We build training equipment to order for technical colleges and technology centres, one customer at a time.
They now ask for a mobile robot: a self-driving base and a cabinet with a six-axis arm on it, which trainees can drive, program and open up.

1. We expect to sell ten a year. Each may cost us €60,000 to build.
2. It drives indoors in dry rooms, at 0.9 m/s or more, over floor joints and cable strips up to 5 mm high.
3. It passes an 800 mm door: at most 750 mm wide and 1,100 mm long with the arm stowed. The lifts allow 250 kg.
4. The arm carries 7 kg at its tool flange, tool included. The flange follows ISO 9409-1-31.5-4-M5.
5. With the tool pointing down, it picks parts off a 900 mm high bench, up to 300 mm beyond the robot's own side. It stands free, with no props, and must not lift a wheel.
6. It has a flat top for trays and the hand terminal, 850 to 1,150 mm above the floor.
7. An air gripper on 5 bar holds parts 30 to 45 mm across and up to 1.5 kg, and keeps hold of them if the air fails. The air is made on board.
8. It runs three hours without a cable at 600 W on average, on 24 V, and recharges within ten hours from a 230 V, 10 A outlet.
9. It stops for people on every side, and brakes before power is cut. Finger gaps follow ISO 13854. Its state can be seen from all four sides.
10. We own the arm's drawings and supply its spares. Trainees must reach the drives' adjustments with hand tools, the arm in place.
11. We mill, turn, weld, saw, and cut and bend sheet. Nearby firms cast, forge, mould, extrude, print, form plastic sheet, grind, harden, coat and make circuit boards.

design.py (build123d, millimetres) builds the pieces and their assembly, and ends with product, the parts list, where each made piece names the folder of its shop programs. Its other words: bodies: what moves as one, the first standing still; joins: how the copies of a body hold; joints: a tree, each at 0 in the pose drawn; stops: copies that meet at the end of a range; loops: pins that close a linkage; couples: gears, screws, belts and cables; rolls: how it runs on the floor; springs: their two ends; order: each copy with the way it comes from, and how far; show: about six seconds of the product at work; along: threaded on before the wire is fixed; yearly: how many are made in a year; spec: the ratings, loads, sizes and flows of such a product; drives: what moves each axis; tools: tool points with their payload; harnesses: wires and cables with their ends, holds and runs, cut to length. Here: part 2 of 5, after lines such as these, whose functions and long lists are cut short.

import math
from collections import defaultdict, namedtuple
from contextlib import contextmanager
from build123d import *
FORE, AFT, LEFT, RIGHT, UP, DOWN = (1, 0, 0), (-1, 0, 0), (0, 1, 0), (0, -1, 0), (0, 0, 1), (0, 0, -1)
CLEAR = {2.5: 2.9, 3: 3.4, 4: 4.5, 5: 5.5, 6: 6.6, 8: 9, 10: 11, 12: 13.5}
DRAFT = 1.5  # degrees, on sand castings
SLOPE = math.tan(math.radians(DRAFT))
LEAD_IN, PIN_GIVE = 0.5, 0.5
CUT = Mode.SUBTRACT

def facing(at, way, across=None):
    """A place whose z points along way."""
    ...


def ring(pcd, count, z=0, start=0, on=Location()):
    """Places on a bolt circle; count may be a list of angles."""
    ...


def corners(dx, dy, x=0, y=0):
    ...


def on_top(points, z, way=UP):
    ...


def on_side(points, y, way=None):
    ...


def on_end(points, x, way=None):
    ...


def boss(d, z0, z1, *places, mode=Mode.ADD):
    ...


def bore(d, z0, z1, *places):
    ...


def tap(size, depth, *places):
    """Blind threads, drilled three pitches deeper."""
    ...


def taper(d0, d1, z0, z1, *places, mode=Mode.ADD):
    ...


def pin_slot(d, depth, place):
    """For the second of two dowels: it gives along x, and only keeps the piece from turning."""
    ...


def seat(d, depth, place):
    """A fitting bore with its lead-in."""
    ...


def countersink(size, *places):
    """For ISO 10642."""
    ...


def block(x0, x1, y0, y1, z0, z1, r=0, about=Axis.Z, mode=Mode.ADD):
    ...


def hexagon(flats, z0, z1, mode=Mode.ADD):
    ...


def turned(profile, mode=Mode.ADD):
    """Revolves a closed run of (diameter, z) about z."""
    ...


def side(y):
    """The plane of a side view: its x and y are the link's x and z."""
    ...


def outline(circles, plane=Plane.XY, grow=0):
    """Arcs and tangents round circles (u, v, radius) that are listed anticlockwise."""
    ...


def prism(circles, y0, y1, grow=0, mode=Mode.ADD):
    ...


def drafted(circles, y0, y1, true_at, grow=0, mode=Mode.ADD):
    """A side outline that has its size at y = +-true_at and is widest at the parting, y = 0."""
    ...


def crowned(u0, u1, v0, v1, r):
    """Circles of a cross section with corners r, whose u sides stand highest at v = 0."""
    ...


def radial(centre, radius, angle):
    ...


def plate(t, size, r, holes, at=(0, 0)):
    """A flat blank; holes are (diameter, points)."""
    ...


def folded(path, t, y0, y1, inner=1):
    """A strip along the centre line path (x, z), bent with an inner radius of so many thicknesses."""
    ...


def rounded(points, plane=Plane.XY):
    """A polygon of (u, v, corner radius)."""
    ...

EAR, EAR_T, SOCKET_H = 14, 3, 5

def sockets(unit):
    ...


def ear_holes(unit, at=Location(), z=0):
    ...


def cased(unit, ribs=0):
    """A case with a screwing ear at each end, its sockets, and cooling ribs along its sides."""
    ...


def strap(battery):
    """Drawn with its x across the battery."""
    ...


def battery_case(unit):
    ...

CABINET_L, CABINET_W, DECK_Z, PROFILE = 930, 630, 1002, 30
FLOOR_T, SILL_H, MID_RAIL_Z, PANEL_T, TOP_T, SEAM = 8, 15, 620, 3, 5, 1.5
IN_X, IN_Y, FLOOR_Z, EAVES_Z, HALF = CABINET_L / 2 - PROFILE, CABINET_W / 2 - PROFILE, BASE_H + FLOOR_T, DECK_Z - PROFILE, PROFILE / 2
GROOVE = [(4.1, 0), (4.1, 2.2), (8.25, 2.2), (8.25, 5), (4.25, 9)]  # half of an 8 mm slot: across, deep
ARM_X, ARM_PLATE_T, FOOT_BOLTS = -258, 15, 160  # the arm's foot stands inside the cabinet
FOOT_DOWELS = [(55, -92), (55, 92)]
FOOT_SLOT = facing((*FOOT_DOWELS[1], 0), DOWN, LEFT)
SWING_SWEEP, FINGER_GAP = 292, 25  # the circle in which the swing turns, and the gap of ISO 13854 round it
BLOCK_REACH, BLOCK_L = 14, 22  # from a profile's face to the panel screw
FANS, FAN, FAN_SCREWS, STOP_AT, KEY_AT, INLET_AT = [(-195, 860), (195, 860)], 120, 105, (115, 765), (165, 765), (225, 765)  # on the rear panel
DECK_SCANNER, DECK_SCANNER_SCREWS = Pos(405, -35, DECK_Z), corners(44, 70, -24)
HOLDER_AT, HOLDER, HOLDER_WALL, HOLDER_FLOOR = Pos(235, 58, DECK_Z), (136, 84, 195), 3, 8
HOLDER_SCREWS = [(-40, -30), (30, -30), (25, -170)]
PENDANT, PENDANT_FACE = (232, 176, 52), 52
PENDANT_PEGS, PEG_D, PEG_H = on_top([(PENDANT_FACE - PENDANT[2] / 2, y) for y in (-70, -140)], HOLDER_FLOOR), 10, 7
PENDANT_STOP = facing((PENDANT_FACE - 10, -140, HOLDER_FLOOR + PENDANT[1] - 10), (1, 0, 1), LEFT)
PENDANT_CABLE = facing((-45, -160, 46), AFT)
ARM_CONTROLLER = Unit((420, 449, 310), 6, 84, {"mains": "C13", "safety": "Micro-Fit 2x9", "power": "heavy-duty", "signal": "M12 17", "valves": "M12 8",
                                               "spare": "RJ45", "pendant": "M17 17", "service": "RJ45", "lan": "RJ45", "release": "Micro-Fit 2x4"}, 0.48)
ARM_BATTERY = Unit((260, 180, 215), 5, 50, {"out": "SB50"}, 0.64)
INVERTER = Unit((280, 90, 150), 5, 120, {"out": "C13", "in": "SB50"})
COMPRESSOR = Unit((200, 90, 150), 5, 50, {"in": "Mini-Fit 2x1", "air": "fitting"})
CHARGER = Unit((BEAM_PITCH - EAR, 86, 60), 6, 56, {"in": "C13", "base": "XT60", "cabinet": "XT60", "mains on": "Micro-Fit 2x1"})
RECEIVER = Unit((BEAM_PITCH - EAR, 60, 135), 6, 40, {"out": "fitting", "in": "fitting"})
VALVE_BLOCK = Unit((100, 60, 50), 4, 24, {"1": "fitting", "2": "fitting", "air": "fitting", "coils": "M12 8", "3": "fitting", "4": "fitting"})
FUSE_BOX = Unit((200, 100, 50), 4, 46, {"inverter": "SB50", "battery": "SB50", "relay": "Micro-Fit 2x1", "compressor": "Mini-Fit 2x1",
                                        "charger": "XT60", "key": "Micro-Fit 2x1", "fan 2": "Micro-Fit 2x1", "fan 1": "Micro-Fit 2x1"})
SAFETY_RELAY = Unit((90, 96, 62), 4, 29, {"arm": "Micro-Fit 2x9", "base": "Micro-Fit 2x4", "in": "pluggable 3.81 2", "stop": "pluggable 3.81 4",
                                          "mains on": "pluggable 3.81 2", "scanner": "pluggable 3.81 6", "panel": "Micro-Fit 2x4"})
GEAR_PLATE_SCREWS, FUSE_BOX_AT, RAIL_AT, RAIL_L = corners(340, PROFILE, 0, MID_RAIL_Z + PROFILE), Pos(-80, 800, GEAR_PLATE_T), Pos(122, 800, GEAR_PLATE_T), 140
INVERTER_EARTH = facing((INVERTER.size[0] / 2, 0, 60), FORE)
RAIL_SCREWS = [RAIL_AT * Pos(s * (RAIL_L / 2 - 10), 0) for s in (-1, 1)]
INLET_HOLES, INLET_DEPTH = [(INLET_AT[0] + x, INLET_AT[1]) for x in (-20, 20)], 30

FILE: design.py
def make_pendant_holder():
    """A hood and a tray; the pendant slides in along y and drops onto two pegs."""
    length, width, height = HOLDER

    def hood(inset, low, reach):
        x = length / 2 - inset
        with BuildPart(mode=Mode.PRIVATE) as form:
            extrude(rounded([(-x, -reach, 0), (x, -reach, 0), (x, -inset, 24 - inset), (-x, -inset, 24 - inset)], Plane.XY.offset(low)), height - inset - low)
            fillet(form.edges().group_by(Axis.Z)[-1].sort_by(Axis.Y)[1:], 16 - inset)
        return form.part

    with BuildPart() as holder:
        add(hood(0, 0, width))
        block(-4, PENDANT_FACE + 4, -226, -width + 10, 0, HOLDER_FLOOR + 22, 3)
        add(hood(HOLDER_WALL, HOLDER_FLOOR, width), mode=CUT)
        for reach, lip in ((-219, 0), (-227, 4)):
            block(PENDANT_FACE - PENDANT[2] - 0.4, PENDANT_FACE + 0.4, reach, -width, HOLDER_FLOOR + lip, height, mode=CUT)
        bore(6, 0, HOLDER_FLOOR, *on_top(HOLDER_SCREWS, 0))  # for heat-set inserts
        boss(PEG_D, 0, PEG_H, *PENDANT_PEGS)
    return holder.part


# ---------------------------------------------------------------- cabinet: bought parts
CONNECTOR_WALL, CAP_T = 4, 1.5
CONNECTOR_SCREWS = [Pos(HALF, HALF, CONNECTOR_WALL), facing((CONNECTOR_WALL, HALF, HALF), FORE), facing((HALF, CONNECTOR_WALL, HALF), LEFT)]


def make_corner_connector():
    with BuildPart() as part:
        Sphere(PROFILE - CAP_T)
        block(0, PROFILE, 0, PROFILE, 0, PROFILE, mode=Mode.INTERSECT)
        block(CONNECTOR_WALL, PROFILE, CONNECTOR_WALL, PROFILE, CONNECTOR_WALL, PROFILE, mode=CUT)
        bore(CLEAR[6], -CONNECTOR_WALL, 0, *CONNECTOR_SCREWS)
        countersink(6, *CONNECTOR_SCREWS)
    return part.part


def make_corner_cap():
    with BuildPart() as cap:
        Sphere(PROFILE)
        Sphere(PROFILE - CAP_T, mode=CUT)
        block(0, PROFILE, 0, PROFILE, 0, PROFILE, mode=Mode.INTERSECT)
    return cap.part


ANGLE_T, ANGLE_REACH = 5, 20
ANGLE_SCREWS = [Pos(ANGLE_REACH, 0, ANGLE_T), facing((ANGLE_T, 0, ANGLE_REACH), FORE, UP)]


def make_angle_bracket():
    with BuildPart() as part:
        extrude(rounded([(0, 0, 0), (28, 0, 0), (28, ANGLE_T, 0), (ANGLE_T, 28, 0), (0, 28, 0)], Plane.XZ), 10, both=True)
        block(ANGLE_T, 30, -7.5, 7.5, ANGLE_T, 30, mode=CUT)
        bore(CLEAR[6], -ANGLE_T, 0, *ANGLE_SCREWS)
    return part.part


def make_slot_nut():
    """From the profile's face; the slot runs along x."""
    lip = GROOVE[1][1]
    half = [(3.9, -0.6, 0), (3.9, -lip, 0), (7.8, -lip, 0), (7.8, -4.8, 0), (5, -7.6, 0)]
    with BuildPart() as nut:
        extrude(rounded([(-u, v, r) for u, v, r in half] + half[::-1], Plane.YZ), 8, both=True)
        bore(6, -8, 0)
    return nut.part


def make_panel_block():
    """From the middle of a slot's mouth; one face suits a panel, the other the deck."""
    lip = GROOVE[1][1]
    half = [(0, 4, 0), (-lip, 4, 0), (-lip, 4.6, 0), (-5, 3.4, 0)]
    with BuildPart() as part:
        block(0, BLOCK_L, -13, 13, TOP_T - HALF, HALF - PANEL_T, 2)
        extrude(rounded(half + [(u, -v, r) for u, v, r in half[::-1]], Plane.XZ), 10, both=True)
        bore(5, -HALF, HALF, Pos(BLOCK_REACH, 0))
    return part.part


def grommet(hole, t, under):
    with BuildPart() as part:
        turned([(hole - 6, 2), (hole + 5, 2), (hole + 5, 0), (hole, 0), (hole, -t), (hole + 4, -t), (hole + 2, -t - under), (hole - 6, -t - under)])
    return part.part


def make_floor_grommet():
    return grommet(44, FLOOR_T, 2)


def make_deck_grommet():
    return grommet(26, TOP_T, 2)


def make_arm_controller():
    x, y = ARM_CONTROLLER.size[0] / 2 - 30, ARM_CONTROLLER.size[1] / 2
    with BuildPart() as case:
        add(cased(ARM_CONTROLLER, 12))
        block(-x, x, -y, y, 0, 16, mode=CUT)  # it stands on two rails
    return case.part


def make_arm_battery():
    return battery_case(ARM_BATTERY)


def make_arm_battery_strap():
    return strap(ARM_BATTERY)


def make_inverter():
    with BuildPart() as case:
        add(cased(INVERTER, 9))
        bore(4, -7, 0, INVERTER_EARTH)
    return case.part


def make_charger():
    return cased(CHARGER, 5)


def make_fuse_box():
    return cased(FUSE_BOX)


def make_valve_block():
    return cased(VALVE_BLOCK, 1)


def on_feet(unit, d, head):
    """A drum that lies on a foot plate, with a head that carries the ports."""
    x, y, height = unit.size[0] / 2, unit.size[1] / 2, unit.size[2]
    with BuildPart() as part:
        boss(d, -x, x, facing((0, 0, d / 2 + 8), FORE))
        fillet(part.edges().filter_by(GeomType.CIRCLE), d / 4)
        block(-x - EAR, x + EAR, -y, y, 0, EAR_T, 4)
        block(-0.7 * x, 0.7 * x, -15, 15, 0, 20)
        block(-head / 2, head / 2, -22, 22, d / 2, height, 8)
        bore(CLEAR[unit.screw], 0, EAR_T, *ear_holes(unit))
        sockets(unit)
    return part.part


def make_compressor():
    return on_feet(COMPRESSOR, 84, 90)


def make_air_receiver():
    return on_feet(RECEIVER, 100, 70)


def make_mounting_rail():
    """EN 60715, 35 x 7.5"""
    half = [(13.5, 0, 0), (13.5, 6.5, 0), (17.5, 6.5, 0), (17.5, 7.5, 0), (12.5, 7.5, 0), (12.5, 1, 0)]
    with BuildPart() as rail:
        extrude(rounded(half + [(-u, v, r) for u, v, r in half[::-1]], Plane.YZ), RAIL_L / 2, both=True)
        bore(CLEAR[4], 0, 1, *[RAIL_AT.inverse() * p for p in RAIL_SCREWS])
    return rail.part


def make_safety_relay():
    x, y, height = SAFETY_RELAY.size[0] / 2, SAFETY_RELAY.size[1] / 2, SAFETY_RELAY.size[2]
    with BuildPart() as relay:
        block(-x, x, -y, y, 4.5, height, 4, Axis.X)
        block(-x, x, -17.5, 17.5, 6.5, 7.5, mode=CUT)
        block(-x, x, -17, 17, 0, 6.5, mode=CUT)
        sockets(SAFETY_RELAY)
    return relay.part


def make_fan():
    with BuildPart() as fan:
        plate(25, (FAN, FAN), 6, [(FAN - 5, [(0, 0)]), (4, corners(FAN_SCREWS, FAN_SCREWS))])
        boss(42, 0, 23)
        with Locations(*ring(78, 4, 1.5)):
            Box(42, 4, 3)
        with Locations(*[p * Rot(35, 0, 0) for p in ring(72, 7, 14)]):
            Box(38, 24, 1.2)
        with Locations(*ring(0, [45, 135], 25.5)):  # finger guard
            Box(FAN + 12, 2, 2)
        for d in range(24, FAN, 14):
            turned([(d, 25.5), (d + 3, 25.5), (d + 3, 27), (d, 27)])
    return fan.part


def panel_switch():
    """The barrel in a 22 mm hole (IEC 60947-5-1) and the contacts behind it."""
    boss(22, -14, 0)
    block(-7.5, 7.5, -7.5, 7.5, -40, -14)


def make_emergency_stop():
    with BuildPart() as button:
        mushroom()
        panel_switch()
    return button.part


def make_key_switch():
    with BuildPart() as switch:
        boss(29, 0, 8)
        block(-1.2, 1.2, -9, 9, 8, 26, 1)
        panel_switch()
    return switch.part


def make_reset_button():
    with BuildPart() as button:
        boss(29, 0, 8)
        boss(21, 8, 10)
        panel_switch()
    return button.part


def make_guarded_button():
    with BuildPart() as button:
        boss(29, 0, 16)
        bore(24, 10, 16)
        panel_switch()
    return button.part


def make_axis_selector():
    with BuildPart() as switch:
        boss(29, 0, 8)
        block(-4, 4, -13, 13, 8, 22, 3)
        panel_switch()
    return switch.part


def make_switch_nut():
    with BuildPart() as nut:
        hexagon(27, 0, 6)
        bore(22, 0, 6)
    return nut.part


def mushroom():
    with BuildPart(mode=Mode.PRIVATE) as head:
        turned([(0, 0), (28, 0), (28, 4), (20, 6), (20, 11), (33, 13), (33, 26), (0, 26)])
        fillet(head.edges().sort_by(Axis.Z)[-1], 9)
    add(head.part)


def make_mains_inlet():
    with BuildPart() as inlet:
        block(-25, 25, -18, 18, -7, -PANEL_T, 5)
        block(-13.7, 13.7, -15.7, 15.7, -INLET_DEPTH, 0, 2)
        block(-12.2, 12.2, -2.2, 14.2, -17, 0, 2, mode=CUT)
        block(-4, 4, -6, -4, -2, 0, mode=CUT)  # notch of the fuse drawer
        with Locations((-7, 4, -10), (7, 4, -10), (0, 8, -10)):
            Box(2, 4, 14)
        bore(3, -7, 0, Pos(-20, 0), Pos(20, 0))
    return inlet.part


DECK_SCANNER_H, DECK_SCANNER_PORT = (62, 135), facing((-24, 0, -12), DOWN)


def make_deck_scanner():
    with BuildPart() as case:
        extrude(rounded([(-56, -56, 8), (54, -56, 36), (54, 56, 36), (-56, 56, 8)]), DECK_SCANNER_H[0])
        block(53, 54, -18, 18, 16, 44, mode=CUT)  # display
        bore(5, 0, 9, *on_top(DECK_SCANNER_SCREWS, 0))
        boss(12, -12, 0, DECK_SCANNER_PORT)
    return case.part


def make_deck_scanner_window():
    low, top = DECK_SCANNER_H
    with BuildPart() as hood:
        turned([(0, low), (112, low), (112, low + 12), (84, low + 20), (120, top - 10), (124, top - 10), (124, top - 3), (116, top), (0, top)])
    return hood.part


def make_teach_pendant():
    """Drawn as it stands in its holder, facing forward."""
    width, height, thick = PENDANT
    y0, y1, z0, z1 = -8 - width, -8, HOLDER_FLOOR, HOLDER_FLOOR + height
    with BuildPart() as case:
        extrude(rounded([(y0, z0, 40), (y1, z0, 20), (y1, z1, 20), (y0, z1, 40)], Plane.YZ.offset(PENDANT_FACE - thick)), thick)
        fillet(case.faces().filter_by(Plane.YZ).edges(), 10)
        taper(126, 80, 0, 55, facing((PENDANT_FACE - thick, -88, z0 + height / 2), AFT))  # hand grip
        block(PENDANT_FACE - thick - 60, PENDANT_FACE - thick, -98, -78, z0 + 58, z1 - 58, 5, Axis.X)  # enabling switch
        block(PENDANT_FACE - 2, PENDANT_FACE, -150, -26, z0 + 34, z1 - 44, 3, Axis.X, CUT)  # touch screen
        boss(11, 0, 2, *on_end([(y, z0 + z) for y in (-170, -190, -210) for z in (40, 58, 76)], PENDANT_FACE))
        stick = facing((PENDANT_FACE, -196, z0 + 126), FORE)
        taper(36, 12, 0, 14, stick)
        taper(12, 24, 14, 36, stick)
        bore(56, 0, 30, PENDANT_STOP)
        boss(50, -22, 0, PENDANT_STOP)
        taper(22, 12, -50, 0, PENDANT_CABLE)
        bore(PEG_D + 1, 0, PEG_H + 1, *PENDANT_PEGS)
    return case.part


def make_stop_collar():
    with BuildPart() as collar:
        taper(50, 44, 0, 5)
    return collar.part


def make_pendant_stop_button():
    with BuildPart() as button:
        mushroom()
    return button.part


# ---------------------------------------------------------------- sizes: arm
SHOULDER_H, LOWER_L, ELBOW_OFFSET, FOREARM_L, WRIST_L = 399, 350, 42, 351, 82
POSE = {"J1": 0, "J2": 25, "J3": -20, "J4": 0, "J5": 0, "J6": 0}
LIMITS = {"J1": (-170, 170), "J2": (-100, 135), "J3": (-200, 70), "J4": (-270, 270), "J5": (-130, 130), "J6": (-400, 400)}
# On this free-standing base the controller's safe monitoring holds the main axes to these degrees a second, and a second squared, in stops too;
# with 7 kg at full reach and all three at their limits, it would take 1.7 times as much to lift a wheel, and the drive wheels hold on a friction of 0.55.
PERMITTED = {"J1": (75, 100), "J2": (45, 75), "J3": (90, 120)}
WALL, RIM, COVER_WALL, COVER_LUG, PILOT, HATCH_T = 6, 8, 2.5, 4, 2, 3

# Strain wave units with a crossed roller output bearing, by frame size
Reducer = namedtuple("Reducer", "od flange pcd holes screw body depth out_z out_d out_pcd out_holes out_screw bore shaft in_d in_pcd")
SIZE_32 = Reducer(138, 11, 126, 12, 5, 113, 32, 25, 97, 72, 8, 8, 30, 44, 0, 0)
SIZE_25 = Reducer(107, 9, 97, 12, 4, 86, 16, 21, 76, 57, 8, 5, 29, 35, 42, 35.5)
SIZE_20 = Reducer(95, 8, 84, 12, 3, 74, 16, 19, 62, 46, 8, 4, 21, 26, 34, 27.5)
SIZE_17 = Reducer(80, 6, 72, 8, 3, 62, 10, 15, 50, 37, 8, 4, 14, 20, 27, 20.5)
EIGHT_ASTRIDE = [22.5 + 45 * k for k in range(8)]
SIZE_14 = Reducer(66, 5, 59, EIGHT_ASTRIDE, 2.5, 53, 12, 13, 42, 31.5, EIGHT_ASTRIDE, 2.5, 4, 14, 0, 0)
INPUT_STUB, INPUT_HOLES = 2, 3

# AC servo motors with brake and encoder; socket: the place between its power and its encoder socket, and the way they face
Servo = namedtuple("Servo", "frame corner length pcd holes screw pilot shaft reach bore socket")
SERVO_750 = Servo(111, 111, 94, 100, [0, 90, 180, 270], 5, 70, 38, 20, 30, ((47, 19, -80), FORE))  # round and flat, as large as passes the reducer's seat
SERVO_400 = Servo(60, 78, 120, 70, [45, 135, 225, 315], 4, 50, 14, 18, 0, ((0, 0, -124), DOWN))
SERVO_100 = Servo(40, 53, 82, 46, [45, 225], 3, 30, 8, 19, 0, ((0, 0, -86), DOWN))
SERVO_50 = Servo(38, 51, 76, 44, [45, 225], 3, 26, 8, 14, 0, ((-23, 0, -46), AFT))
SERVO_FLANGE, SERVO_SOCKETS = 6, 13

# Belts: pitch, width, teeth on motor and reducer, centre distance
Belt = namedtuple("Belt", "pitch width small large centres")
BELT_J3, BELT_J4, BELT_J5 = Belt(5, 9, 28, 32, 180), Belt(3, 6, 25, 40, 43.6), Belt(3, 6, 32, 32, 115.5)
BELT_LAND = {3: 0.38, 5: 0.57}  # HTD: from the pitch line to the pulley's rim

# Hollow trunnions and their ball bearings on the cable side
Trunnion = namedtuple("Trunnion", "d outer width length bore flange pcd screw")
TRUNNION_L, TRUNNION_S = Trunnion(60, 78, 10, 21, 50, 100, 90, 4), Trunnion(40, 52, 7, 15, 32, 68, 61, 3)
TRUNNION_START, TIGHT, END_FLOAT = 20, 0.016, 0.5

# Damped stops, just past the controller's limits. On J1 a screw's head strikes the tooth of a slide that lies between two buffers in an arc groove
Stop = namedtuple("Stop", "radius angle groove depth buffer")  # buffer: its length in degrees
J1_STOP = Stop(79, 180, 18, 8, 20)
SLIDE_HALF, SLIDE_TRAVEL, SLIDE_SCREWS = 32, 8.5, [-17.5, 17.5]  # degrees
SLIDE_W, SLIDE_T, SLIDE_SLOT, SHOULDER_L, TOOTH = 17.6, 11.8, 8.4, 12, (16, 10, 29)
J1_GROOVE = [J1_STOP.angle + s * (SLIDE_HALF + J1_STOP.buffer) for s in (-1, 1)]
# On J2 and J3 a buffer stands between the two castings at each end of the range, 78 to 168 from the axis; at the drive's peak torque it bears 4.6 MPa at most
J2_BUFFER, J3_BUFFER, BUFFER_GAP = (30, 15, 8, 10), (25, 10, 6, 6), 1.5  # diameter, height, thread and its length; gap at the limit

# Mastering: a gauge pin goes through both links at J1 0, J2 0, J3 60 and J5 0; J4 and J6 are then set with a level, on the forearm's milled side
# and on the gripper's flat
GAUGE_D, GAUGE_DEPTH, J3_GAUGED = 4, 6, 60
GAUGE = {"J1": (82, 20), "J2": radial((0, 0), 57.5, 17.5), "J3": radial((0, 0), 62, -3 - J3_GAUGED), "J3 elbow": radial((0, 0), 62, -3), "J5": (0, 39.5)}

# Foot
FOOT_W, FOOT_T, FOOT_D, FOOT_H, FOOT_ROOF = 210, 20, 196, 190, 16
FOOT_REAR, FOOT_BOX_W, FOOT_BOX_H, FOOT_WINDOW = -118, 132, 166, (104, 20, 154)
FOOT_PLATE_SCREWS = corners(114, 110, 0, 85)
POWER_SOCKET, SIGNAL_SOCKET, FOOT_AIR, FOOT_POST, ENCODER_BOARD_AT = (-26, 64), (28, 90), (30, 48), (6, 28), (0, 128)
CONNECTOR_T, SOCKET_HOLES, FOOT_EARTH = 5, (32, 83), (30, 130)  # holes of a heavy-duty housing, size 10
ENCODER_BOARD, ENCODER_BOARD_HOLES = (96, 44), corners(88, 36)
PLATE_T = 3

# Swing, from J2: side outlines are circles (x, z, radius)
CHEEK = [(0, 0, 74), (-42, -136, 30), (42, -136, 30)]
CHEEK_IN, CHEEK_OUT, CHEEK_COVER, CHEEK_LUG, CHEEK_WEB = 76, 125, 15, 2, 122
DRUM_D, DRUM_RECESS, TROUGH_W, TROUGH_TOP = 192, 178, 92, -112
J1_SEAT = FOOT_H - SHOULDER_H
SWING_FACE = J1_SEAT + SIZE_32.out_z - PILOT
SWING_FLOOR = SWING_FACE + PILOT + 12
CHEEK_BOLTS, LID_SCREWS = [(54, -144), (-54, -144), (-54, -123)], [(-58, -30), (-58, 30)]
CABLE_WINDOW, SWING_POSTS, CHEEK_DOWELS = (0, -138), [(-24, -140), (-13, -88)], [(56, -157), (-56, -157)]
CHEEK_SCREWS = [(CHEEK[0], 40), (CHEEK[0], 140), ((21, -68, 52), 0), ((-21, -68, 52), 180), (CHEEK[1], 265), (CHEEK[2], 275)]
HOUSING_PAD, HOUSING_SEAT = 84, -168
CHEEK_RELIEF = (63, 119, -158, -92)  # x, y and z from and to: room for the belt housing while the J2 buffer gives
RAMP_X, STOP_LUG_AT, STOP_LUG_Y = 32.5, (-103, 37, -96), (-6, 54)  # the ramp in front and the lug behind carry the J2 buffers
STOP_LUG = [(-116, -97, 4), (-116, -104, 4), (-70, -146, 4), (-73, -118, 4), (-88, -97, 4)]
LUG_STEP = (21, -101)  # y and z: room for the waist hatch while the rear buffer gives
J2_BUFFER_SEATS = [facing((RAMP_X + 30, 0, TROUGH_TOP - 30), (1, 0, 1), LEFT), Pos(*STOP_LUG_AT)]
GATE_FLATS = {"swing": 95, "lower arm": -76, "wrist": -45.9}  # where the runners are milled off

# Lower arm, from J2; waist rows are z, x from and to, y from and to, corner radius
BARREL_D, BARREL_W, BARREL_ROOM = 150, 73, (134, -61, 58)
BARREL_THROAT = 124  # the room narrows to this under the collar, so that the wall freezes toward the collar's risers
J2_SEAT = 85  # a collar carries the reducer into the cheek, and leaves the barrel to the motor
WAIST = [(28, -65, 63, -69, 70, 14), (64, -62, 50, -65, 70, 20), (100, -57, 39, -61, 70, 26), (134, -54, 39, -67, 75, 28),
         (168, -52, 41, -80, 84, 28), (202, -50, 41, -92, 90, 26), (236, -46, 39, -96, 92, 24)]
J3_MOTOR = radial((0, LOWER_L), BELT_J3.centres, 268.5)
GEAR_ARM, CABLE_ARM = [(0, LOWER_L, 63), (*J3_MOTOR, 49)], [(0, LOWER_L, 63), (-3, 238, 48)]
GEAR_POCKET = [(0, LOWER_L, 60), GEAR_ARM[1]]
FORK_IN, FORK_OUT, FORK_COVER, FORK_FLOOR, FORK_SEAT, FORK_PAD = 68, 100, 24, 79, 76, 77
CROTCH, CROTCH_TILT = (-25, -127), 20  # clears the elbow housing at both ends of J3
CROTCH_BUFFER_SEAT = Pos(0, 0, LOWER_L) * Rot(0, -CROTCH_TILT, 0) * Pos(-78, 0, CROTCH[1])
J3_PLATE_SCREWS = [(-41, 226), (32, 226), radial(J3_MOTOR, 39, 290)]
GEAR_ARM_SCREWS = [(GEAR_ARM[0], 45), (GEAR_ARM[0], 135), ((-2, 278, 57.8), -5), ((-2, 278, 57.8), 183), (GEAR_ARM[1], 215), (GEAR_ARM[1], 335)]
CABLE_ARM_SCREWS = [(CABLE_ARM[0], 40), (CABLE_ARM[0], 140), (CABLE_ARM[1], 205), (CABLE_ARM[1], 335)]
FORK_POST, WAIST_BRIDGE = (-16, 266), (-8, -25, 112)
WAIST_HATCH_X, WAIST_OPENING, WAIST_PAD = -64, (-44, 12, 84, 172), (-52, 20, 68, 188)  # y and z from and to: the way to the plugs of J2 and J3
WAIST_HATCH_AT = (-16, 128)
WAIST_PAD_T = 11  # the pad is cored from behind to this thickness all round the opening
WAIST_HATCH_SCREWS = corners(44, 102, *WAIST_HATCH_AT)

# Elbow housing, from J3
ELBOW_BOX = [(-32, 88, 30), (-32, 10, 30), (230, 17, 30), (230, 82, 30)]
ELBOW_CHIN = [(0, 0, 56), (62, 14, 28)]
ELBOW_W, ELBOW_EDGE, ELBOW_BOSS, ELBOW_FRONT, ELBOW_ROOM = 63, 22, 66, 190, 50
ELBOW_SEAM = (18, 54)  # the cover lies behind and above this corner
ELBOW_BUFFER_SEAT = facing((168, 11, CROTCH[0] + BUFFER_GAP + J3_BUFFER[1]), DOWN)  # between two screws of the J4 reducer
J4_SEAT, J4_POST_L, J4_POSTS = 175, 15, [(-24.5, 20), (24.5, 20)]  # the motor's bracket stands on the back of the reducer
J4_HATCH_X, J4_HATCH_Z, J4_HATCH, J4_OPENING = 148, 112, (40, 64), (28, 40)
J4_HATCH_SCREWS = [(J4_HATCH_X, -26), (J4_HATCH_X, 26)]
ELBOW_POST, ELBOW_POST_L = (130, 10), 50  # the harness is tied here, runs back, and comes forward along the whole of the J4 axis
ELBOW_COVER_SCREWS = [(-26, -55), (-26, 55)]

# Forearm and wrist, from J5
FOREARM = [(0, 0, 52), (-139, 43, 18), (-139, -43, 18)]
WIRE_POCKET = [FOREARM[0], *[(x + 4, z, r) for x, z, r in FOREARM[1:]]]
BELT_POCKET = [(0, 0, 46.5), *WIRE_POCKET[1:]]
FOREARM_NOSE = [(-111, 0, 50), (-156, 0, 82)]
FOREARM_IN, FOREARM_OUT, FOREARM_COVER, FOREARM_FLOOR, FOREARM_SEAT, FOREARM_PAD = 35, 48, 24, 43, 40, 41
FOREARM_REAR = J4_SEAT + SIZE_20.out_z - PILOT - FOREARM_L
FOREARM_WEB, DRIVER_HOLE = FOREARM_REAR + 12, 56
J4_SEAL_FACE, J4_SEAL_SUNK = (68, 104), 2  # the ring on which the V-ring runs
J5_MOTOR = radial((0, 0), BELT_J5.centres, 192)
J5_PLATE_SCREWS, FOREARM_POSTS = [(-148, -26), (-148, 6), (-78, -40)], [(-130, 18), (-50, 12)]
FOREARM_SCREWS = [(FOREARM[0], 70), (FOREARM[0], -70), (FOREARM[1], 90), (FOREARM[2], -90)]
AIR_PAD, AIR_SCREWS, AIR_PITCH, AIR_NECK = (-133, 66), 36, 10, 28
AIR_MOUTH = 9
WRIST, WRIST_W, NOSE_D = [(0, 0, 46), (18, 0, 36)], 33, 65
FLANGE_T, FLANGE_SUNK = 11, 3
J6_SEAT = WRIST_L - FLANGE_T - SIZE_14.out_z
ISO_PCD, ISO_RECESS, ISO_OUTSIDE, ISO_PIN = 31.5, 20, 40, 5  # ISO 9409-1-31.5-4-M5

# Gripper: z along J6, x along the jaws. A piston draws both jaws shut through bell cranks, and two springs keep them shut without air
ADAPTER_D, ADAPTER_T, GRIPPER_D, GRIPPER_L, GRIPPER_FLAT = 60, 8, 64, 46, 28.5
GRIPPER_SCREWS, GRIPPER_SUNK, GRIPPER_DOWEL, ADAPTER_PIN_HOLE = corners(40, 33), 13, (0, -26), 5.1
PISTON_D, ROD_D, PLUG_D, DISC_T, AIR_GAP, STROKE = 40, 12, 43, 4.5, 1.5, 3
SEAL_D, SEAL_W, SEAL_DEPTH = 1.5, 2, 1.25
BORE_START = PILOT + DISC_T
PISTON_Z = BORE_START + AIR_GAP + STROKE + DISC_T / 2
BORE_END = 2 * PISTON_Z - BORE_START
SPRINGS_AT, SPRING_D, SPRING_WIRE, SPRING_POCKET, SPRING_SEAT = [(0, -14.5), (0, 14.5)], 9.5, 1.4, 10, 44
SPRING_COILS, SPRING_FREE = 13, 41
SPRING_L = SPRING_SEAT - PISTON_Z - DISC_T / 2
SLOT_Z, SLOT_W, SLOT_T, NECK_W, LEVER_SLOT = 37, 16, 5, 10, 5
LEVER_X, LEVER_Z, LEVER_ARM, LEVER_T, LEVER_END, LEVER_PIN, NOTCH = 13.5, 30, 9, 4, 4.5, 3, 4.65
JAW_X, JAW_H, JAW_SCREWS = (4.5, 27), 10, [(8, 0), (14, 0), (20, 0)]  # the fingers open from 27 to 39 on the inner holes, from 39 to 51 on the outer
FINGER_X, FINGER_L, FINGER_W, FINGER_FOOT, FINGER_PAD = (18, 25), 22, 12, 6, (12, 1.5)
PISTON_PORTS = [facing((x, GRIPPER_FLAT, z), LEFT, UP) for x, z in ((7, BORE_START + AIR_GAP / 2), (-7, BORE_END - AIR_GAP / 2))]
NOZZLES, BLOW_Z = [(-22.5, 10.5), (-22.5, -10.5)], 29
BLOW_PORTS = [facing((-GRIPPER_FLAT, y, BLOW_Z), AFT, UP) for _, y in NOZZLES]

# Where each reducer sits in the link that holds its housing
J1_UNIT = Pos(0, 0, FOOT_H)
J2_UNIT = facing((0, J2_SEAT, 0), LEFT, UP)
J3_UNIT = facing((0, FORK_SEAT + SIZE_25.flange, LOWER_L), RIGHT)
J4_UNIT = facing((J4_SEAT, 0, ELBOW_OFFSET), FORE)
J5_UNIT = facing((0, FOREARM_SEAT + SIZE_17.flange, 0), RIGHT)
J6_UNIT = facing((J6_SEAT, 0, 0), FORE)


def flange_holes(unit, at, z):
    return ring(unit.pcd, unit.holes, z, on=at)


def output_holes(unit, at, z=0):
    return ring(unit.out_pcd, unit.out_holes, z, on=at)


def trunnion_holes(size, at, z=0):
    return ring(size.pcd, 4, z, TRUNNION_START, at)


def rim_points(screws):
    return [radial(circle, circle[2] - RIM / 2, angle) for circle, angle in screws]


def arc_slot(radius, start, end, width, plane=Plane.XY):
    with BuildSketch(plane, mode=Mode.PRIVATE) as slot:
        SlotArc(Edge.make_three_point_arc(*[radial((0, 0), radius, a) for a in (start, (start + end) / 2, end)]), width)
    return slot.sketch


def bearing_seat(size, at, wall):
    seat(size.outer - TIGHT, size.width + END_FLOAT, at)  # the reducer alone places the link along the axis
    bore(size.outer - 4, -wall, 0, at)


def trunnion_seat(size, at, wall):
    bore(size.flange + 2, 0, 4, at)
    bore(size.outer + 2, -wall - 1, 0, at)
    bore(size.screw, -wall - 1, 0, *trunnion_holes(size, at))

# ---------------------------------------------------------------- arm castings: outer form, cored room, machining
def foot_form(stock=0):
    with BuildPart() as form:
        with BuildSketch(Plane.XY.offset(-stock)):
            RectangleRounded(FOOT_W, FOOT_W, 24)
        extrude(amount=FOOT_T + stock, taper=DRAFT)
        taper(FOOT_D, FOOT_D - 2 * SLOPE * FOOT_H, 1, FOOT_H + stock)
        with BuildSketch(Plane.YZ):  # connector box
            Trapezoid(FOOT_BOX_W, FOOT_BOX_H, 90 - DRAFT, align=(Align.CENTER, Align.MIN))
            fillet(vertices().group_by(Axis.Y)[-1], 10)
        extrude(amount=FOOT_REAR - stock)
    return form.part


def foot_room(past=1):
    width, low, high = FOOT_WINDOW
    with BuildPart() as room:
        taper(FOOT_D - 20, FOOT_D - 30, 0, FOOT_H - FOOT_ROOF)
        fillet(room.edges().sort_by(Axis.Z)[-1], 8)
        block(FOOT_REAR - past, 0, -width / 2, width / 2, low, high, 6, Axis.X)
    return room.part


SLIDE_THREADS = ring(2 * J1_STOP.radius, SLIDE_SCREWS, -J1_STOP.depth, on=J1_UNIT * Rot(0, 0, J1_STOP.angle))


def make_foot():
    with BuildPart() as foot:
        add(foot_form())
        add(foot_room(), mode=CUT)
        seat(SIZE_32.body, FOOT_ROOF, J1_UNIT)
        tap(SIZE_32.screw, 10, *flange_holes(SIZE_32, J1_UNIT, 0))
        extrude(arc_slot(J1_STOP.radius, *J1_GROOVE, J1_STOP.groove, Plane(J1_UNIT)), J1_STOP.depth, dir=DOWN, mode=CUT)
        bore(6, -15, 0, *SLIDE_THREADS)
        bore(GAUGE_D, -GAUGE_DEPTH, 0, *on_top([GAUGE["J1"]], FOOT_H))
        bore(8, 0, 11, Pos(*FOOT_DOWELS[0]))
        pin_slot(8, 11, FOOT_SLOT)
        bore(CLEAR[12], 0, FOOT_T, *on_top(corners(FOOT_BOLTS, FOOT_BOLTS), 0))
        tap(4, 8, *on_end(FOOT_PLATE_SCREWS, FOOT_REAR))
    return foot.part


def swing_gap():
    """Room for the lower arm, which dips to 45 degrees under the level."""
    with BuildPart() as gap:
        with BuildSketch(side(CHEEK_IN)):
            Polygon((-120, TROUGH_TOP), (RAMP_X, TROUGH_TOP), (RAMP_X + 54, TROUGH_TOP - 54), (120, TROUGH_TOP - 54), (120, 120), (-120, 120), align=None)
        extrude(amount=200)
    return gap.part


def swing_form(stock=0):
    with BuildPart() as form:
        root = [CHEEK[0], *[(x, z - 12, r) for x, z, r in CHEEK[1:]]]
        levels = [(root, -CHEEK_IN - 3), (root, 0), (root, DRUM_D / 2 + 4), (CHEEK, CHEEK_OUT - 2), (CHEEK, CHEEK_OUT + stock)]
        loft([outline(circles, side(y), (CHEEK_OUT - abs(y)) * SLOPE) for circles, y in levels], ruled=True)
        add(swing_gap(), mode=CUT)
        drafted(STOP_LUG, *STOP_LUG_Y, STOP_LUG_Y[1])
        low = J1_SEAT + 2 - stock
        turned([(0, low), (DRUM_D, low), (DRUM_D, SWING_FLOOR - 6), (120, SWING_FLOOR + 2), (0, SWING_FLOOR + 2)])
    return form.part


def swing_room(past=1):
    with BuildPart() as room:
        block(-TROUGH_W / 2, TROUGH_W / 2, -CHEEK_IN - 3, CHEEK_IN - 8, SWING_FLOOR + 3, TROUGH_TOP + 12, 5, Axis.Y)
        prism(CHEEK, CHEEK_WEB + 2, CHEEK_OUT + past, -RIM)
        for x in (-31, 31):  # pockets beside the cheek's rib
            block(x - 27, x + 27, CHEEK_IN + 9, CHEEK_OUT, -152, -80, 16, Axis.Y)
    return room.part


def make_swing():
    with BuildPart() as swing:
        add(swing_form())
        add(swing_room(), mode=CUT)
        under, inner = facing((0, 0, SWING_FACE), DOWN), facing((0, J2_SEAT + SIZE_32.out_z - PILOT, 0), RIGHT)
        for at, recess in ((under, DRUM_RECESS), (inner, SIZE_32.od + 3)):
            bore(recess, 0, 34, at)
            seat(SIZE_32.out_d, PILOT, at)
            bore(40, -20, 0, at)
            bore(CLEAR[SIZE_32.out_screw], -20, 0, *output_holes(SIZE_32, at))
            bore(88, -24, -PILOT - 12, at)
        bore(10, -14, 0, under * Pos(J1_STOP.radius, 0))
        bore(GAUGE_D, 0, 14, *on_top([GAUGE["J1"]], SWING_FACE))
        block(-100, 100, -100, -CHEEK_IN, HOUSING_SEAT, 0, mode=CUT)
        block(GATE_FLATS["swing"], 100, -20, 20, J1_SEAT, SWING_FLOOR, mode=CUT)
        x, y, *z = CHEEK_RELIEF
        block(x, 80, CHEEK_IN - 10, y, *z, 9, Axis.X, CUT)
        tap(6, 12, *on_side(CHEEK_BOLTS, -CHEEK_IN))
        hole, slot = on_side(CHEEK_DOWELS, -CHEEK_IN)
        bore(6, -6.5, 0, hole)
        pin_slot(6, 6.5, slot)
        tap(3, 7, *on_side(rim_points(CHEEK_SCREWS), CHEEK_OUT))
        tap(4, 8, *on_top(LID_SCREWS, TROUGH_TOP))
        block(-125, -75, -10, CHEEK_IN - 10, STOP_LUG_AT[2], 0, mode=CUT)
        block(-125, -75, -10, LUG_STEP[0], LUG_STEP[1], 0, mode=CUT)
        tap(J2_BUFFER[2], J2_BUFFER[3] + 2, *J2_BUFFER_SEATS)
    return swing.part


def cable_housing_form(stock=0):
    with BuildPart() as form:
        drafted(CHEEK, -CHEEK_OUT - stock, -CHEEK_IN + stock, CHEEK_OUT)
    return form.part


def cable_housing_room(past=1):
    with BuildPart() as room:
        loft([outline(CHEEK, side(y), -RIM - (CHEEK_OUT + y) * SLOPE) for y in (-CHEEK_OUT - past, -HOUSING_PAD - 2)], ruled=True)
        fillet(room.faces().sort_by(Axis.Y)[-1].edges(), 3)
    return room.part


def make_swing_cable_housing():
    with BuildPart() as housing:
        add(cable_housing_form())
        add(cable_housing_room(), mode=CUT)
        wall = HOUSING_PAD - CHEEK_IN
        trunnion_seat(TRUNNION_L, facing((0, -HOUSING_PAD, 0), RIGHT), wall)
        for d, points in ((CLEAR[6], CHEEK_BOLTS), (32, [CABLE_WINDOW]), (4, SWING_POSTS), (GAUGE_D, [GAUGE["J2"]])):
            bore(d, -wall, 6, *on_side(points, -HOUSING_PAD))
        bore(12, 0, 6, *on_side([*CHEEK_BOLTS, SWING_POSTS[1]], -HOUSING_PAD))
        bore(6, 0, 6, *on_side(CHEEK_DOWELS, -CHEEK_IN))
        tap(3, 7, *on_side(rim_points(CHEEK_SCREWS), -CHEEK_OUT))
    return housing.part


def fork_gap(wall=0):
    """Room for the elbow housing between the arms of the fork."""
    x, z, far = CROTCH[0] - wall, CROTCH[1] - wall, 260
    with BuildPart() as gap:
        with BuildSketch(Plane.XZ):
            with Locations(Pos(0, LOWER_L) * Rot(0, 0, CROTCH_TILT)):
                Polygon((x, z), (x, -far), (far, -far), (far, far), (-far, far), (-far, z), align=None)
            fillet(vertices().sort_by_distance((0, LOWER_L))[0], 16 - wall)
        extrude(amount=FORK_IN + wall, both=True)
        flanks = gap.faces().filter_by(Plane.XZ)
        fillet([e for f in flanks for e in f.edges().sort_by_distance((0, 0, LOWER_L + z))[:3]], ELBOW_EDGE + wall)
    return gap.part


def waist(wall=0):
    return [outline(crowned(*row[1:]), Plane.XY.offset(row[0]), -wall) for row in WAIST]


def stop_pad():
    """On the back of the lower arm, where it meets the rear J2 buffer"""
    x, y, z = STOP_LUG_AT
    low = z + J2_BUFFER[1] + BUFFER_GAP + 3
    with BuildPart() as pad:
        drafted([(x - 15, low, 3), (x + 15, low, 3), (x + 15, low + 18, 3), (x - 15, low + 18, 3)], WAIST_PAD[1] - 2, STOP_LUG_Y[1], y)
    return Rot(0, -LIMITS["J2"][0], 0) * pad.part


def lower_arm_form(stock=0, gap=True):
    with BuildPart() as form:
        loft(waist())
        drafted(GEAR_ARM, FORK_IN - ELBOW_EDGE - 2, FORK_OUT + stock, FORK_OUT)
        drafted(CABLE_ARM, -FORK_OUT - stock, -FORK_IN + ELBOW_EDGE + 2, FORK_OUT)
        (y0, y1, z0, z1), x = WAIST_PAD, WAIST_HATCH_X
        drafted([(-43, z1 - 3, 3), (x, z1 - 3, 3), (x, z0 + 3, 3), (-43, z0 + 3, 3)], y0, y1, -y0)
        add(stop_pad())
        if gap:
            add(fork_gap(), mode=CUT)
        end, r, collar = BARREL_W + stock, BARREL_D / 2, SIZE_32.od / 2
        with BuildSketch():
            Polygon((0, -end), (r, -end), (r + BARREL_W * SLOPE, 0), (r, BARREL_W), (collar + (J2_SEAT - BARREL_W) * SLOPE, BARREL_W),
                    (collar - stock * SLOPE, J2_SEAT + stock), (0, J2_SEAT + stock), align=None)
        revolve(axis=Axis.Y)
    return form.part


def lower_arm_room(past=1):
    with BuildPart() as room:
        loft(waist(WALL))
        boss(81, 20, FORK_FLOOR + 1, *on_side([J3_MOTOR], 0, LEFT))
        add(fork_gap(WALL + 1), mode=CUT)
        bore(BARREL_D - 8, BARREL_ROOM[2], BARREL_W, facing((0, 0, 0), LEFT))
        d, y0, y1 = BARREL_ROOM
        with BuildSketch():
            Polygon((0, y0), (d / 2, y0), (BARREL_THROAT / 2, y1), (0, y1), align=None)
        revolve(axis=Axis.Y)
        y0, y1, z0, z1 = WAIST_PAD
        block(WAIST_HATCH_X + WAIST_PAD_T, 0, y0 + WALL, y1 - WALL, z0, z1 - WALL, 3, None)
        prism(GEAR_POCKET, FORK_FLOOR, FORK_OUT + past, -RIM)
        prism(CABLE_ARM, -FORK_OUT - past, -FORK_FLOOR, -RIM)
        bore(16, FORK_FLOOR - FORK_OUT - 4, min(past, 3), *on_side(J3_PLATE_SCREWS, FORK_OUT))  # lugs for the motor plate
        x, z = J3_PLATE_SCREWS[1]
        block(x, x + 2 * RIM, FORK_FLOOR - 4, FORK_OUT + past, z - 8, z + 8, mode=CUT)  # a web ties the front one to the rim
        x, y, z = WAIST_BRIDGE  # bridge for a cable tie
        bore(10, -5, 80, *on_end([(y, z - 14), (y, z + 14)], x, FORE))
        bore(8, z - 14, z + 14, Pos(x, y))
    return room.part


def make_lower_arm():
    with BuildPart() as arm:
        add(lower_arm_form())
        add(lower_arm_room(), mode=CUT)
        seat(SIZE_32.body, J2_SEAT - BARREL_ROOM[2], J2_UNIT)
        tap(SIZE_32.screw, 10, *flange_holes(SIZE_32, J2_UNIT, 0))
        bearing_seat(TRUNNION_L, facing((0, -BARREL_W, 0), RIGHT), BARREL_W + BARREL_ROOM[1])
        bore(GAUGE_D, -GAUGE_DEPTH, 0, *on_side([GAUGE["J2"]], -BARREL_W))
        block(-80, WAIST_HATCH_X, *WAIST_PAD[:2], WAIST_PAD[2] - 3, WAIST_PAD[3] + 3, mode=CUT)
        block(-80, -40, *WAIST_OPENING, 8, Axis.X, CUT)
        tap(4, 6, *on_end(WAIST_HATCH_SCREWS, WAIST_HATCH_X))
        block(-20, 20, -BARREL_W, BARREL_W, -80, GATE_FLATS["lower arm"], mode=CUT)
        gear, cable = facing((0, FORK_SEAT, LOWER_L), LEFT), facing((0, -FORK_PAD, LOWER_L), RIGHT)
        bore(SIZE_25.od + 2, 0, FORK_OUT - FORK_SEAT, gear)
        seat(SIZE_25.body, 10, gear)
        bore(SIZE_25.screw, -10, 0, *flange_holes(SIZE_25, gear, 0))
        trunnion_seat(TRUNNION_L, cable, FORK_PAD - FORK_IN)
        bore(J3_BUFFER[2], -WALL - 2, 0, CROTCH_BUFFER_SEAT)
        bore(GAUGE_D, -10, 4, cable * Pos(*GAUGE["J3"]))
        tap(4, 6.5, *on_side([FORK_POST], -FORK_FLOOR))
        tap(4, 9, *on_side(J3_PLATE_SCREWS, FORK_OUT))
        tap(3, 7, *on_side(rim_points(GEAR_ARM_SCREWS), FORK_OUT), *on_side(rim_points(CABLE_ARM_SCREWS), -FORK_OUT))
    return arm.part


def elbow_box(half, grow, edge):
    with BuildPart() as box:
        drafted(ELBOW_BOX, -half, half, 0, grow)
        fillet(box.faces().filter_by(Plane.XZ).edges(), edge)
    return box.part


def elbow_form(stock=0):
    with BuildPart() as form:
        add(elbow_box(ELBOW_W, 0, ELBOW_EDGE))
        drafted(ELBOW_CHIN, -ELBOW_BOSS - stock, ELBOW_BOSS + stock, ELBOW_BOSS)
        split(bisect_by=Plane.YZ.offset(ELBOW_FRONT + stock), keep=Keep.BOTTOM)
        block(-100, ELBOW_SEAM[0] - stock, -100, 100, ELBOW_SEAM[1] + stock, 150, mode=CUT)
    return form.part


def elbow_room():
    with BuildPart() as room:
        add(elbow_box(ELBOW_ROOM, -WALL, 14))
        split(bisect_by=Plane.YZ.offset(J4_SEAT - 12), keep=Keep.BOTTOM)
        prism(ELBOW_CHIN, -ELBOW_ROOM - 1, ELBOW_ROOM + 1, -WALL - 1)
    return room.part


def make_elbow_housing():
    with BuildPart() as housing:
        add(elbow_form())
        add(elbow_room(), mode=CUT)
        gear = facing((0, ELBOW_BOSS, 0), LEFT)
        seat(SIZE_25.out_d, PILOT, gear)
        bore(44, -16, 0, gear)
        bore(CLEAR[SIZE_25.out_screw], -16, 0, *output_holes(SIZE_25, gear))
        bore(70, -16, -PILOT - 10, gear)
        bearing_seat(TRUNNION_L, facing((0, -ELBOW_BOSS, 0), RIGHT), ELBOW_BOSS - ELBOW_ROOM)
        bore(J3_BUFFER[0] + 2, 0, 4, ELBOW_BUFFER_SEAT)
        tap(J3_BUFFER[2], J3_BUFFER[3] + 1.5, ELBOW_BUFFER_SEAT)
        bore(GAUGE_D, -GAUGE_DEPTH, 0, *on_side([GAUGE["J3 elbow"]], -ELBOW_BOSS))
        bore(SIZE_20.od + 3, 0, ELBOW_FRONT - J4_SEAT, J4_UNIT)
        seat(SIZE_20.body, 13, J4_UNIT)
        tap(SIZE_20.screw, 7, *flange_holes(SIZE_20, J4_UNIT, 0))
        tap(4, 9, *on_top(ELBOW_COVER_SCREWS, ELBOW_SEAM[1]))
        bore(CLEAR[4], ELBOW_ROOM - ELBOW_W, 0, *on_side([ELBOW_POST], -ELBOW_W))
        for (length, width), low in ((J4_HATCH, J4_HATCH_Z), (J4_OPENING, J4_HATCH_Z - 6)):
            block(J4_HATCH_X - length / 2, J4_HATCH_X + length / 2, -width / 2, width / 2, low, 120, 8, mode=CUT)
        bore(4, -6, 0, *on_top(J4_HATCH_SCREWS, J4_HATCH_Z))
    return housing.part


def forearm_gap(wall=0):
    with BuildPart() as gap:
        block(-125, 90, -FOREARM_IN - wall, FOREARM_IN + wall, -90, 90)
        prism(FOREARM_NOSE, -60, 60, -wall, CUT)
    return gap.part


def forearm_form(stock=0):
    with BuildPart() as form:
        drafted(FOREARM, -FOREARM_OUT - stock, FOREARM_OUT + stock, FOREARM_OUT)
        add(forearm_gap(), mode=CUT)
        boss(90, -6, stock, facing((FOREARM_REAR, 0, 0), AFT))
        with BuildSketch(Plane.XY.offset(AIR_PAD[1] + stock)):
            with Locations((AIR_PAD[0], 0)):
                Ellipse(21, 26)
        extrude(amount=-11 - stock)
    return form.part


def forearm_room(past=1):
    with BuildPart() as room:
        prism(WIRE_POCKET, -FOREARM_FLOOR, FOREARM_FLOOR, -RIM - 2)
        with BuildPart(mode=Mode.INTERSECT):
            prism(FOREARM_NOSE, -FOREARM_OUT, FOREARM_OUT, -WALL + 1)
        prism(BELT_POCKET, FOREARM_FLOOR, FOREARM_OUT + past, -RIM)
        prism(WIRE_POCKET, -FOREARM_OUT - past, -FOREARM_FLOOR, -RIM)
        bore(16, FOREARM_FLOOR - FOREARM_OUT, min(past, 3), *on_side(J5_PLATE_SCREWS[2:], FOREARM_OUT))
    return room.part


def make_forearm():
    with BuildPart() as arm:
        add(forearm_form())
        add(forearm_room(), mode=CUT)
        rear, gear, pad = facing((FOREARM_REAR, 0, 0), AFT), facing((0, FOREARM_SEAT, 0), LEFT), Pos(AIR_PAD[0], 0, AIR_PAD[1])
        bore(DRIVER_HOLE, -110, -60, rear)
        seat(SIZE_20.out_d, PILOT, rear)
        add(rear * washer(*J4_SEAL_FACE, -J4_SEAL_SUNK), mode=CUT)
        bore(33, -16, 0, rear)
        bore(CLEAR[SIZE_20.out_screw], -16, 0, *output_holes(SIZE_20, rear))
        bore(55, -16, FOREARM_REAR - FOREARM_WEB, rear)
        bore(SIZE_17.od + 2, 0, 10, gear)
        seat(SIZE_17.body, 6, gear)
        bore(SIZE_17.screw, -6, 0, *flange_holes(SIZE_17, gear, 0))
        trunnion_seat(TRUNNION_S, facing((0, -FOREARM_PAD, 0), RIGHT), FOREARM_PAD - FOREARM_IN)
        bore(4, FOREARM_IN - FOREARM_FLOOR, 0, *on_side(FOREARM_POSTS[1:], -FOREARM_FLOOR))
        bore(GAUGE_D, FOREARM_IN - FOREARM_FLOOR, 0, *on_side([GAUGE["J5"]], -FOREARM_FLOOR))
        tap(3, 7, *on_side(rim_points(FOREARM_SCREWS) + J5_PLATE_SCREWS, FOREARM_OUT), *on_side(rim_points(FOREARM_SCREWS), -FOREARM_OUT))
        bore(AIR_NECK, -22, 0, pad)
        tap(3, 7, *ring(AIR_SCREWS, 2, 0, 90, pad))
    return arm.part


def wrist_form(stock=0):
    with BuildPart() as form:
        drafted(WRIST, -WRIST_W - stock, WRIST_W + stock, WRIST_W)
        boss(NOSE_D, 0, J6_SEAT + stock, facing((0, 0, 0), FORE))
    return form.part


def wrist_room():
    with BuildPart() as room:
        boss(80, -24, 20.5, facing((0, 0, 0), LEFT))
        block(0, 38, -24, 20.5, -22, 22, 4, Axis.X)
    return room.part


def make_wrist():
    with BuildPart() as wrist:
        add(wrist_form())
        add(wrist_room(), mode=CUT)
        gear = facing((0, WRIST_W, 0), LEFT)
        seat(SIZE_17.out_d, PILOT, gear)
        bore(CLEAR[SIZE_17.out_screw], -14, 0, *output_holes(SIZE_17, gear))
        bore(46, -14, -PILOT - 7, gear)
        bearing_seat(TRUNNION_S, facing((0, -WRIST_W, 0), RIGHT), 10)
        bore(GAUGE_D, -GAUGE_DEPTH, 0, *on_side([GAUGE["J5"]], -WRIST_W))
        block(-50, GATE_FLATS["wrist"], -WRIST_W, WRIST_W, -20, 20, mode=CUT)
        seat(SIZE_14.body, 22, J6_UNIT)
        tap(SIZE_14.screw, 6, *flange_holes(SIZE_14, J6_UNIT, 0))
    return wrist.part


# ---------------------------------------------------------------- arm covers
def side_cover(circles, screws, y, height, edge, lug=COVER_LUG, sweep=0):
    """A crowned cover on the face at y, with its screws in scallops round the rim; sweep is a circle about z that it stays within."""
    out, crown = math.copysign(1, y), ((0, 0), (0.4, 0.12), (0.78, 0.5), (1, 1))
    with BuildPart() as room:
        loft([outline(circles, side(y + out * (height - COVER_WALL) * t), -COVER_WALL - edge * g) for t, g in crown])
        prism(circles, *sorted((y, y + out * (PLATE_T + 0.5))), -2)  # room for a motor plate to slide
        bore(9.4, 0, height, *on_side(rim_points(screws), y))
        if sweep:
            boss(sweep - 2 * COVER_WALL, -sweep, sweep, mode=Mode.INTERSECT)
    with BuildPart() as cover:
        loft([outline(circles, side(y + out * height * t), -edge * g) for t, g in crown])
        if sweep:
            boss(sweep, -sweep, sweep, mode=Mode.INTERSECT)
        add(room.part, mode=CUT)
        bore(3.6, 0, height, *on_side(rim_points(screws), y))  # ISO 273 coarse
        with BuildSketch(side(y + out * lug)):
            for point, (_, angle) in zip(rim_points(screws), screws):
                with Locations(radial(point, 5, angle)):
                    SlotCenterToCenter(10, 6.5, rotation=angle)
        extrude(amount=height, dir=(0, out, 0), mode=CUT)
    return cover.part


def make_swing_cover():
    return side_cover(CHEEK, CHEEK_SCREWS, CHEEK_OUT, CHEEK_COVER, 12, CHEEK_LUG, SWING_SWEEP)


def make_belt_cover():
    return side_cover(GEAR_ARM, GEAR_ARM_SCREWS, FORK_OUT, FORK_COVER, 17)


def make_cable_cover():
    return side_cover(CABLE_ARM, CABLE_ARM_SCREWS, -FORK_OUT, FORK_COVER, 17)


def make_forearm_cover():
    return side_cover(FOREARM, FOREARM_SCREWS, FOREARM_OUT, FOREARM_COVER, 12)


def make_elbow_cover():
    screws = on_top(ELBOW_COVER_SCREWS, ELBOW_SEAM[1])
    with BuildPart() as room:
        add(elbow_box(ELBOW_W - COVER_WALL, -COVER_WALL, ELBOW_EDGE - COVER_WALL))
        bore(13, 0, 70, *screws)
    with BuildPart() as cover:
        add(elbow_box(ELBOW_W, 0, ELBOW_EDGE))
        block(-100, ELBOW_SEAM[0] - 0.6, -100, 100, ELBOW_SEAM[1], 150, mode=Mode.INTERSECT)
        add(room.part, mode=CUT)
        bore(CLEAR[4], 0, 70, *screws)
        bore(8, 23, 70, *screws)
    return cover.part


def make_forearm_cap():
    """Closes the hole through which the J4 screws are driven"""
    with BuildPart() as cap:
        boss(DRIVER_HOLE - 0.25, -100, -50, facing((0, 0, 0), FORE))
        prism(FOREARM_NOSE, -40, 40, 0, Mode.INTERSECT)
        prism(FOREARM_NOSE, -40, 40, -WALL + 1, CUT)
    return cap.part


def make_j4_belt_hatch():
    with BuildPart() as hatch:
        plate(HATCH_T, (J4_HATCH[0] - 1, J4_HATCH[1] - 1), 7.5, [(CLEAR[4], J4_HATCH_SCREWS)], (J4_HATCH_X, 0))
    return hatch.part


def make_waist_hatch():
    y0, y1, z0, z1 = WAIST_PAD
    with BuildPart() as hatch:
        plate(HATCH_T, (y1 - y0 - 2, z1 - z0 - 6), 6, [(CLEAR[4], WAIST_HATCH_SCREWS)], WAIST_HATCH_AT)
    return hatch.part


# ---------------------------------------------------------------- arm: turned and sheet pieces
def trunnion_profile(size):
    """From the bearing's end to the flange, outside first."""
    top, d = size.length, size.d - 0.03
    return [(size.bore + 3, top), (d - 1, top), (d, top - LEAD_IN), (d, top - size.width), (size.d + 4, top - size.width), (size.d + 4, 5),
            (size.outer + 1.6, 5), (size.outer + 1.6, 0), (size.flange, 0), (size.flange, -size.screw),
            (size.bore + 6, -size.screw), (size.bore, 3 - size.screw), (size.bore, top - 1.5)]


def trunnion(size):
    with BuildPart() as part:
        turned(trunnion_profile(size))
        bore(CLEAR[size.screw], -size.screw, 0, *ring(size.pcd, 4))
    return part.part


def make_arm_trunnion():
    return trunnion(TRUNNION_L)


def make_wrist_trunnion():
    return trunnion(TRUNNION_S)


GUARD_TUBES = {"J1": (SIZE_32, 25, SIZE_32.out_z + SIZE_32.depth + SERVO_750.length + 3), "J4": (SIZE_20, 17, 54)}  # reducer, bore, length


def guard_profile(unit, inner, length):
    outer, collar = unit.bore - 1.6, unit.shaft + 10.9
    return [(inner + 3, -0.1), (collar, -0.1), (collar, -2), (outer, -2), (outer, -length), (outer - 0.8, -length), (inner, 2 - length), (inner, -2.1)]


def guard_tube(joint):
    """Lines the spinning bore; its collar is bonded into the recess of the output, and the link shuts it in."""
    with BuildPart() as tube:
        turned(guard_profile(*GUARD_TUBES[joint]))
    return tube.part


def make_j1_guard_tube():
    return guard_tube("J1")


def make_j4_guard_tube():
    return guard_tube("J4")


def make_j1_stop_slide():
    r, (radial_w, tooth_w, height) = J1_STOP.radius, TOOTH
    with BuildPart() as slide:
        with BuildSketch(Plane.XZ.rotated((0, 0, -SLIDE_HALF))):
            with Locations((r, SLIDE_T / 2)):
                Rectangle(SLIDE_W, SLIDE_T)
        revolve(axis=Axis.Z, revolution_arc=2 * SLIDE_HALF)
        block(r - radial_w / 2, r + radial_w / 2, -tooth_w / 2, tooth_w / 2, 0, height)
        for a in SLIDE_SCREWS:
            extrude(arc_slot(r, a - SLIDE_TRAVEL, a + SLIDE_TRAVEL, SLIDE_SLOT), SLIDE_T, dir=UP, mode=CUT)
    return slide.part


def make_j1_stop_buffer():
    with BuildPart() as buffer:
        extrude(arc_slot(J1_STOP.radius, -5, J1_STOP.buffer, J1_STOP.groove - 0.4), J1_STOP.depth, dir=UP)
        split(bisect_by=Plane.XZ, keep=Keep.BOTTOM)
    return buffer.part


def slots(points, size, angle, t):
    """They let a motor come 1.5 nearer for its belt to go on, and go as far back to tension it."""
    with BuildSketch(mode=Mode.PRIVATE) as cut:
        with Locations(*points):
            SlotCenterToCenter(3, CLEAR[size], rotation=angle)
    extrude(cut.sketch, t, mode=CUT)


def make_j3_motor_plate():
    with BuildPart() as part:
        a, b, c = J3_PLATE_SCREWS
        extrude(outline([(*b, 7), (*a, 7), (*J3_MOTOR, 39.2)]), PLATE_T)
        boss(13, 0, PLATE_T, Pos(*c))
        bore(SERVO_400.pilot + 0.3, 0, PLATE_T, Pos(*J3_MOTOR))
        bore(CLEAR[4], 0, PLATE_T, *ring(SERVO_400.pcd, SERVO_400.holes, on=Pos(*J3_MOTOR) * Rot(0, 0, CROTCH_TILT)))
        slots(J3_PLATE_SCREWS, 4, 90, PLATE_T)
    return part.part


def make_j5_motor_plate():
    with BuildPart() as part:
        a, b, c = J5_PLATE_SCREWS
        extrude(outline([(*FOREARM_POSTS[0], 7), (*b, 5.5), (*a, 5.5), (-131, -42, 5), (*c, 7), (-93, -5, 5)]), PLATE_T)
        bore(SERVO_100.pilot + 0.3, 0, PLATE_T, Pos(*J5_MOTOR))
        bore(CLEAR[3], 0, PLATE_T, *ring(SERVO_100.pcd, 2, 0, -45, Pos(*J5_MOTOR)))
        bore(4, 0, PLATE_T, Pos(*FOREARM_POSTS[0]))
        slots(J5_PLATE_SCREWS, 3, 12, PLATE_T)
    return part.part


J4_BRACKET, J4_MOTOR = J4_UNIT * Pos(0, 0, -SIZE_20.depth - J4_POST_L - PLATE_T), Pos(0, BELT_J4.centres)
J4_POST_FEET = on_top(J4_POSTS, -SIZE_20.depth, DOWN)


def make_j4_motor_bracket():
    top = BELT_J4.centres + 14.5
    with BuildPart() as part:
        extrude(outline([*[(*p, 7.5) for p in J4_POSTS], (16, top, 6), (-16, top, 6)]), PLATE_T)
        bore(SERVO_100.pilot + 0.3, 0, PLATE_T, J4_MOTOR)
        bore(CLEAR[3], 0, PLATE_T, *ring(SERVO_100.pcd, SERVO_100.holes, on=J4_MOTOR))
        slots(J4_POSTS, 5, 90, PLATE_T)
    return part.part


LID_T = 1.5
SWING_LID = [(-68, TROUGH_TOP + LID_T / 2), (35, TROUGH_TOP + LID_T / 2), (53, TROUGH_TOP + LID_T / 2 - 18)]


def make_swing_lid():
    with BuildPart() as lid:
        folded(SWING_LID, LID_T, -74, 74)
        bore(CLEAR[4], 0, LID_T, *on_top(LID_SCREWS, TROUGH_TOP))
    return lid.part


POWER_SOCKET_SCREWS = corners(*SOCKET_HOLES, *POWER_SOCKET)
FOOT_AIR_SCREWS = [radial(FOOT_AIR, AIR_SCREWS / 2, a) for a in (90, 270)]
ENCODER_POSTS = [(ENCODER_BOARD_AT[0] + x, ENCODER_BOARD_AT[1] + y) for x, y in ENCODER_BOARD_HOLES]


def make_connector_plate():
    with BuildPart() as part:
        plate(CONNECTOR_T, (123, 152), 6, [(CLEAR[4], FOOT_PLATE_SCREWS), (AIR_NECK, [FOOT_AIR]), (16, [SIGNAL_SOCKET]), (4, [FOOT_POST, FOOT_EARTH]),
                                      (3, POWER_SOCKET_SCREWS + FOOT_AIR_SCREWS + ENCODER_POSTS)], (0, 86))
        y, z = POWER_SOCKET
        block(y - 18, y + 18, z - 32.5, z + 32.5, 0, CONNECTOR_T, 2, mode=CUT)
    return part.part
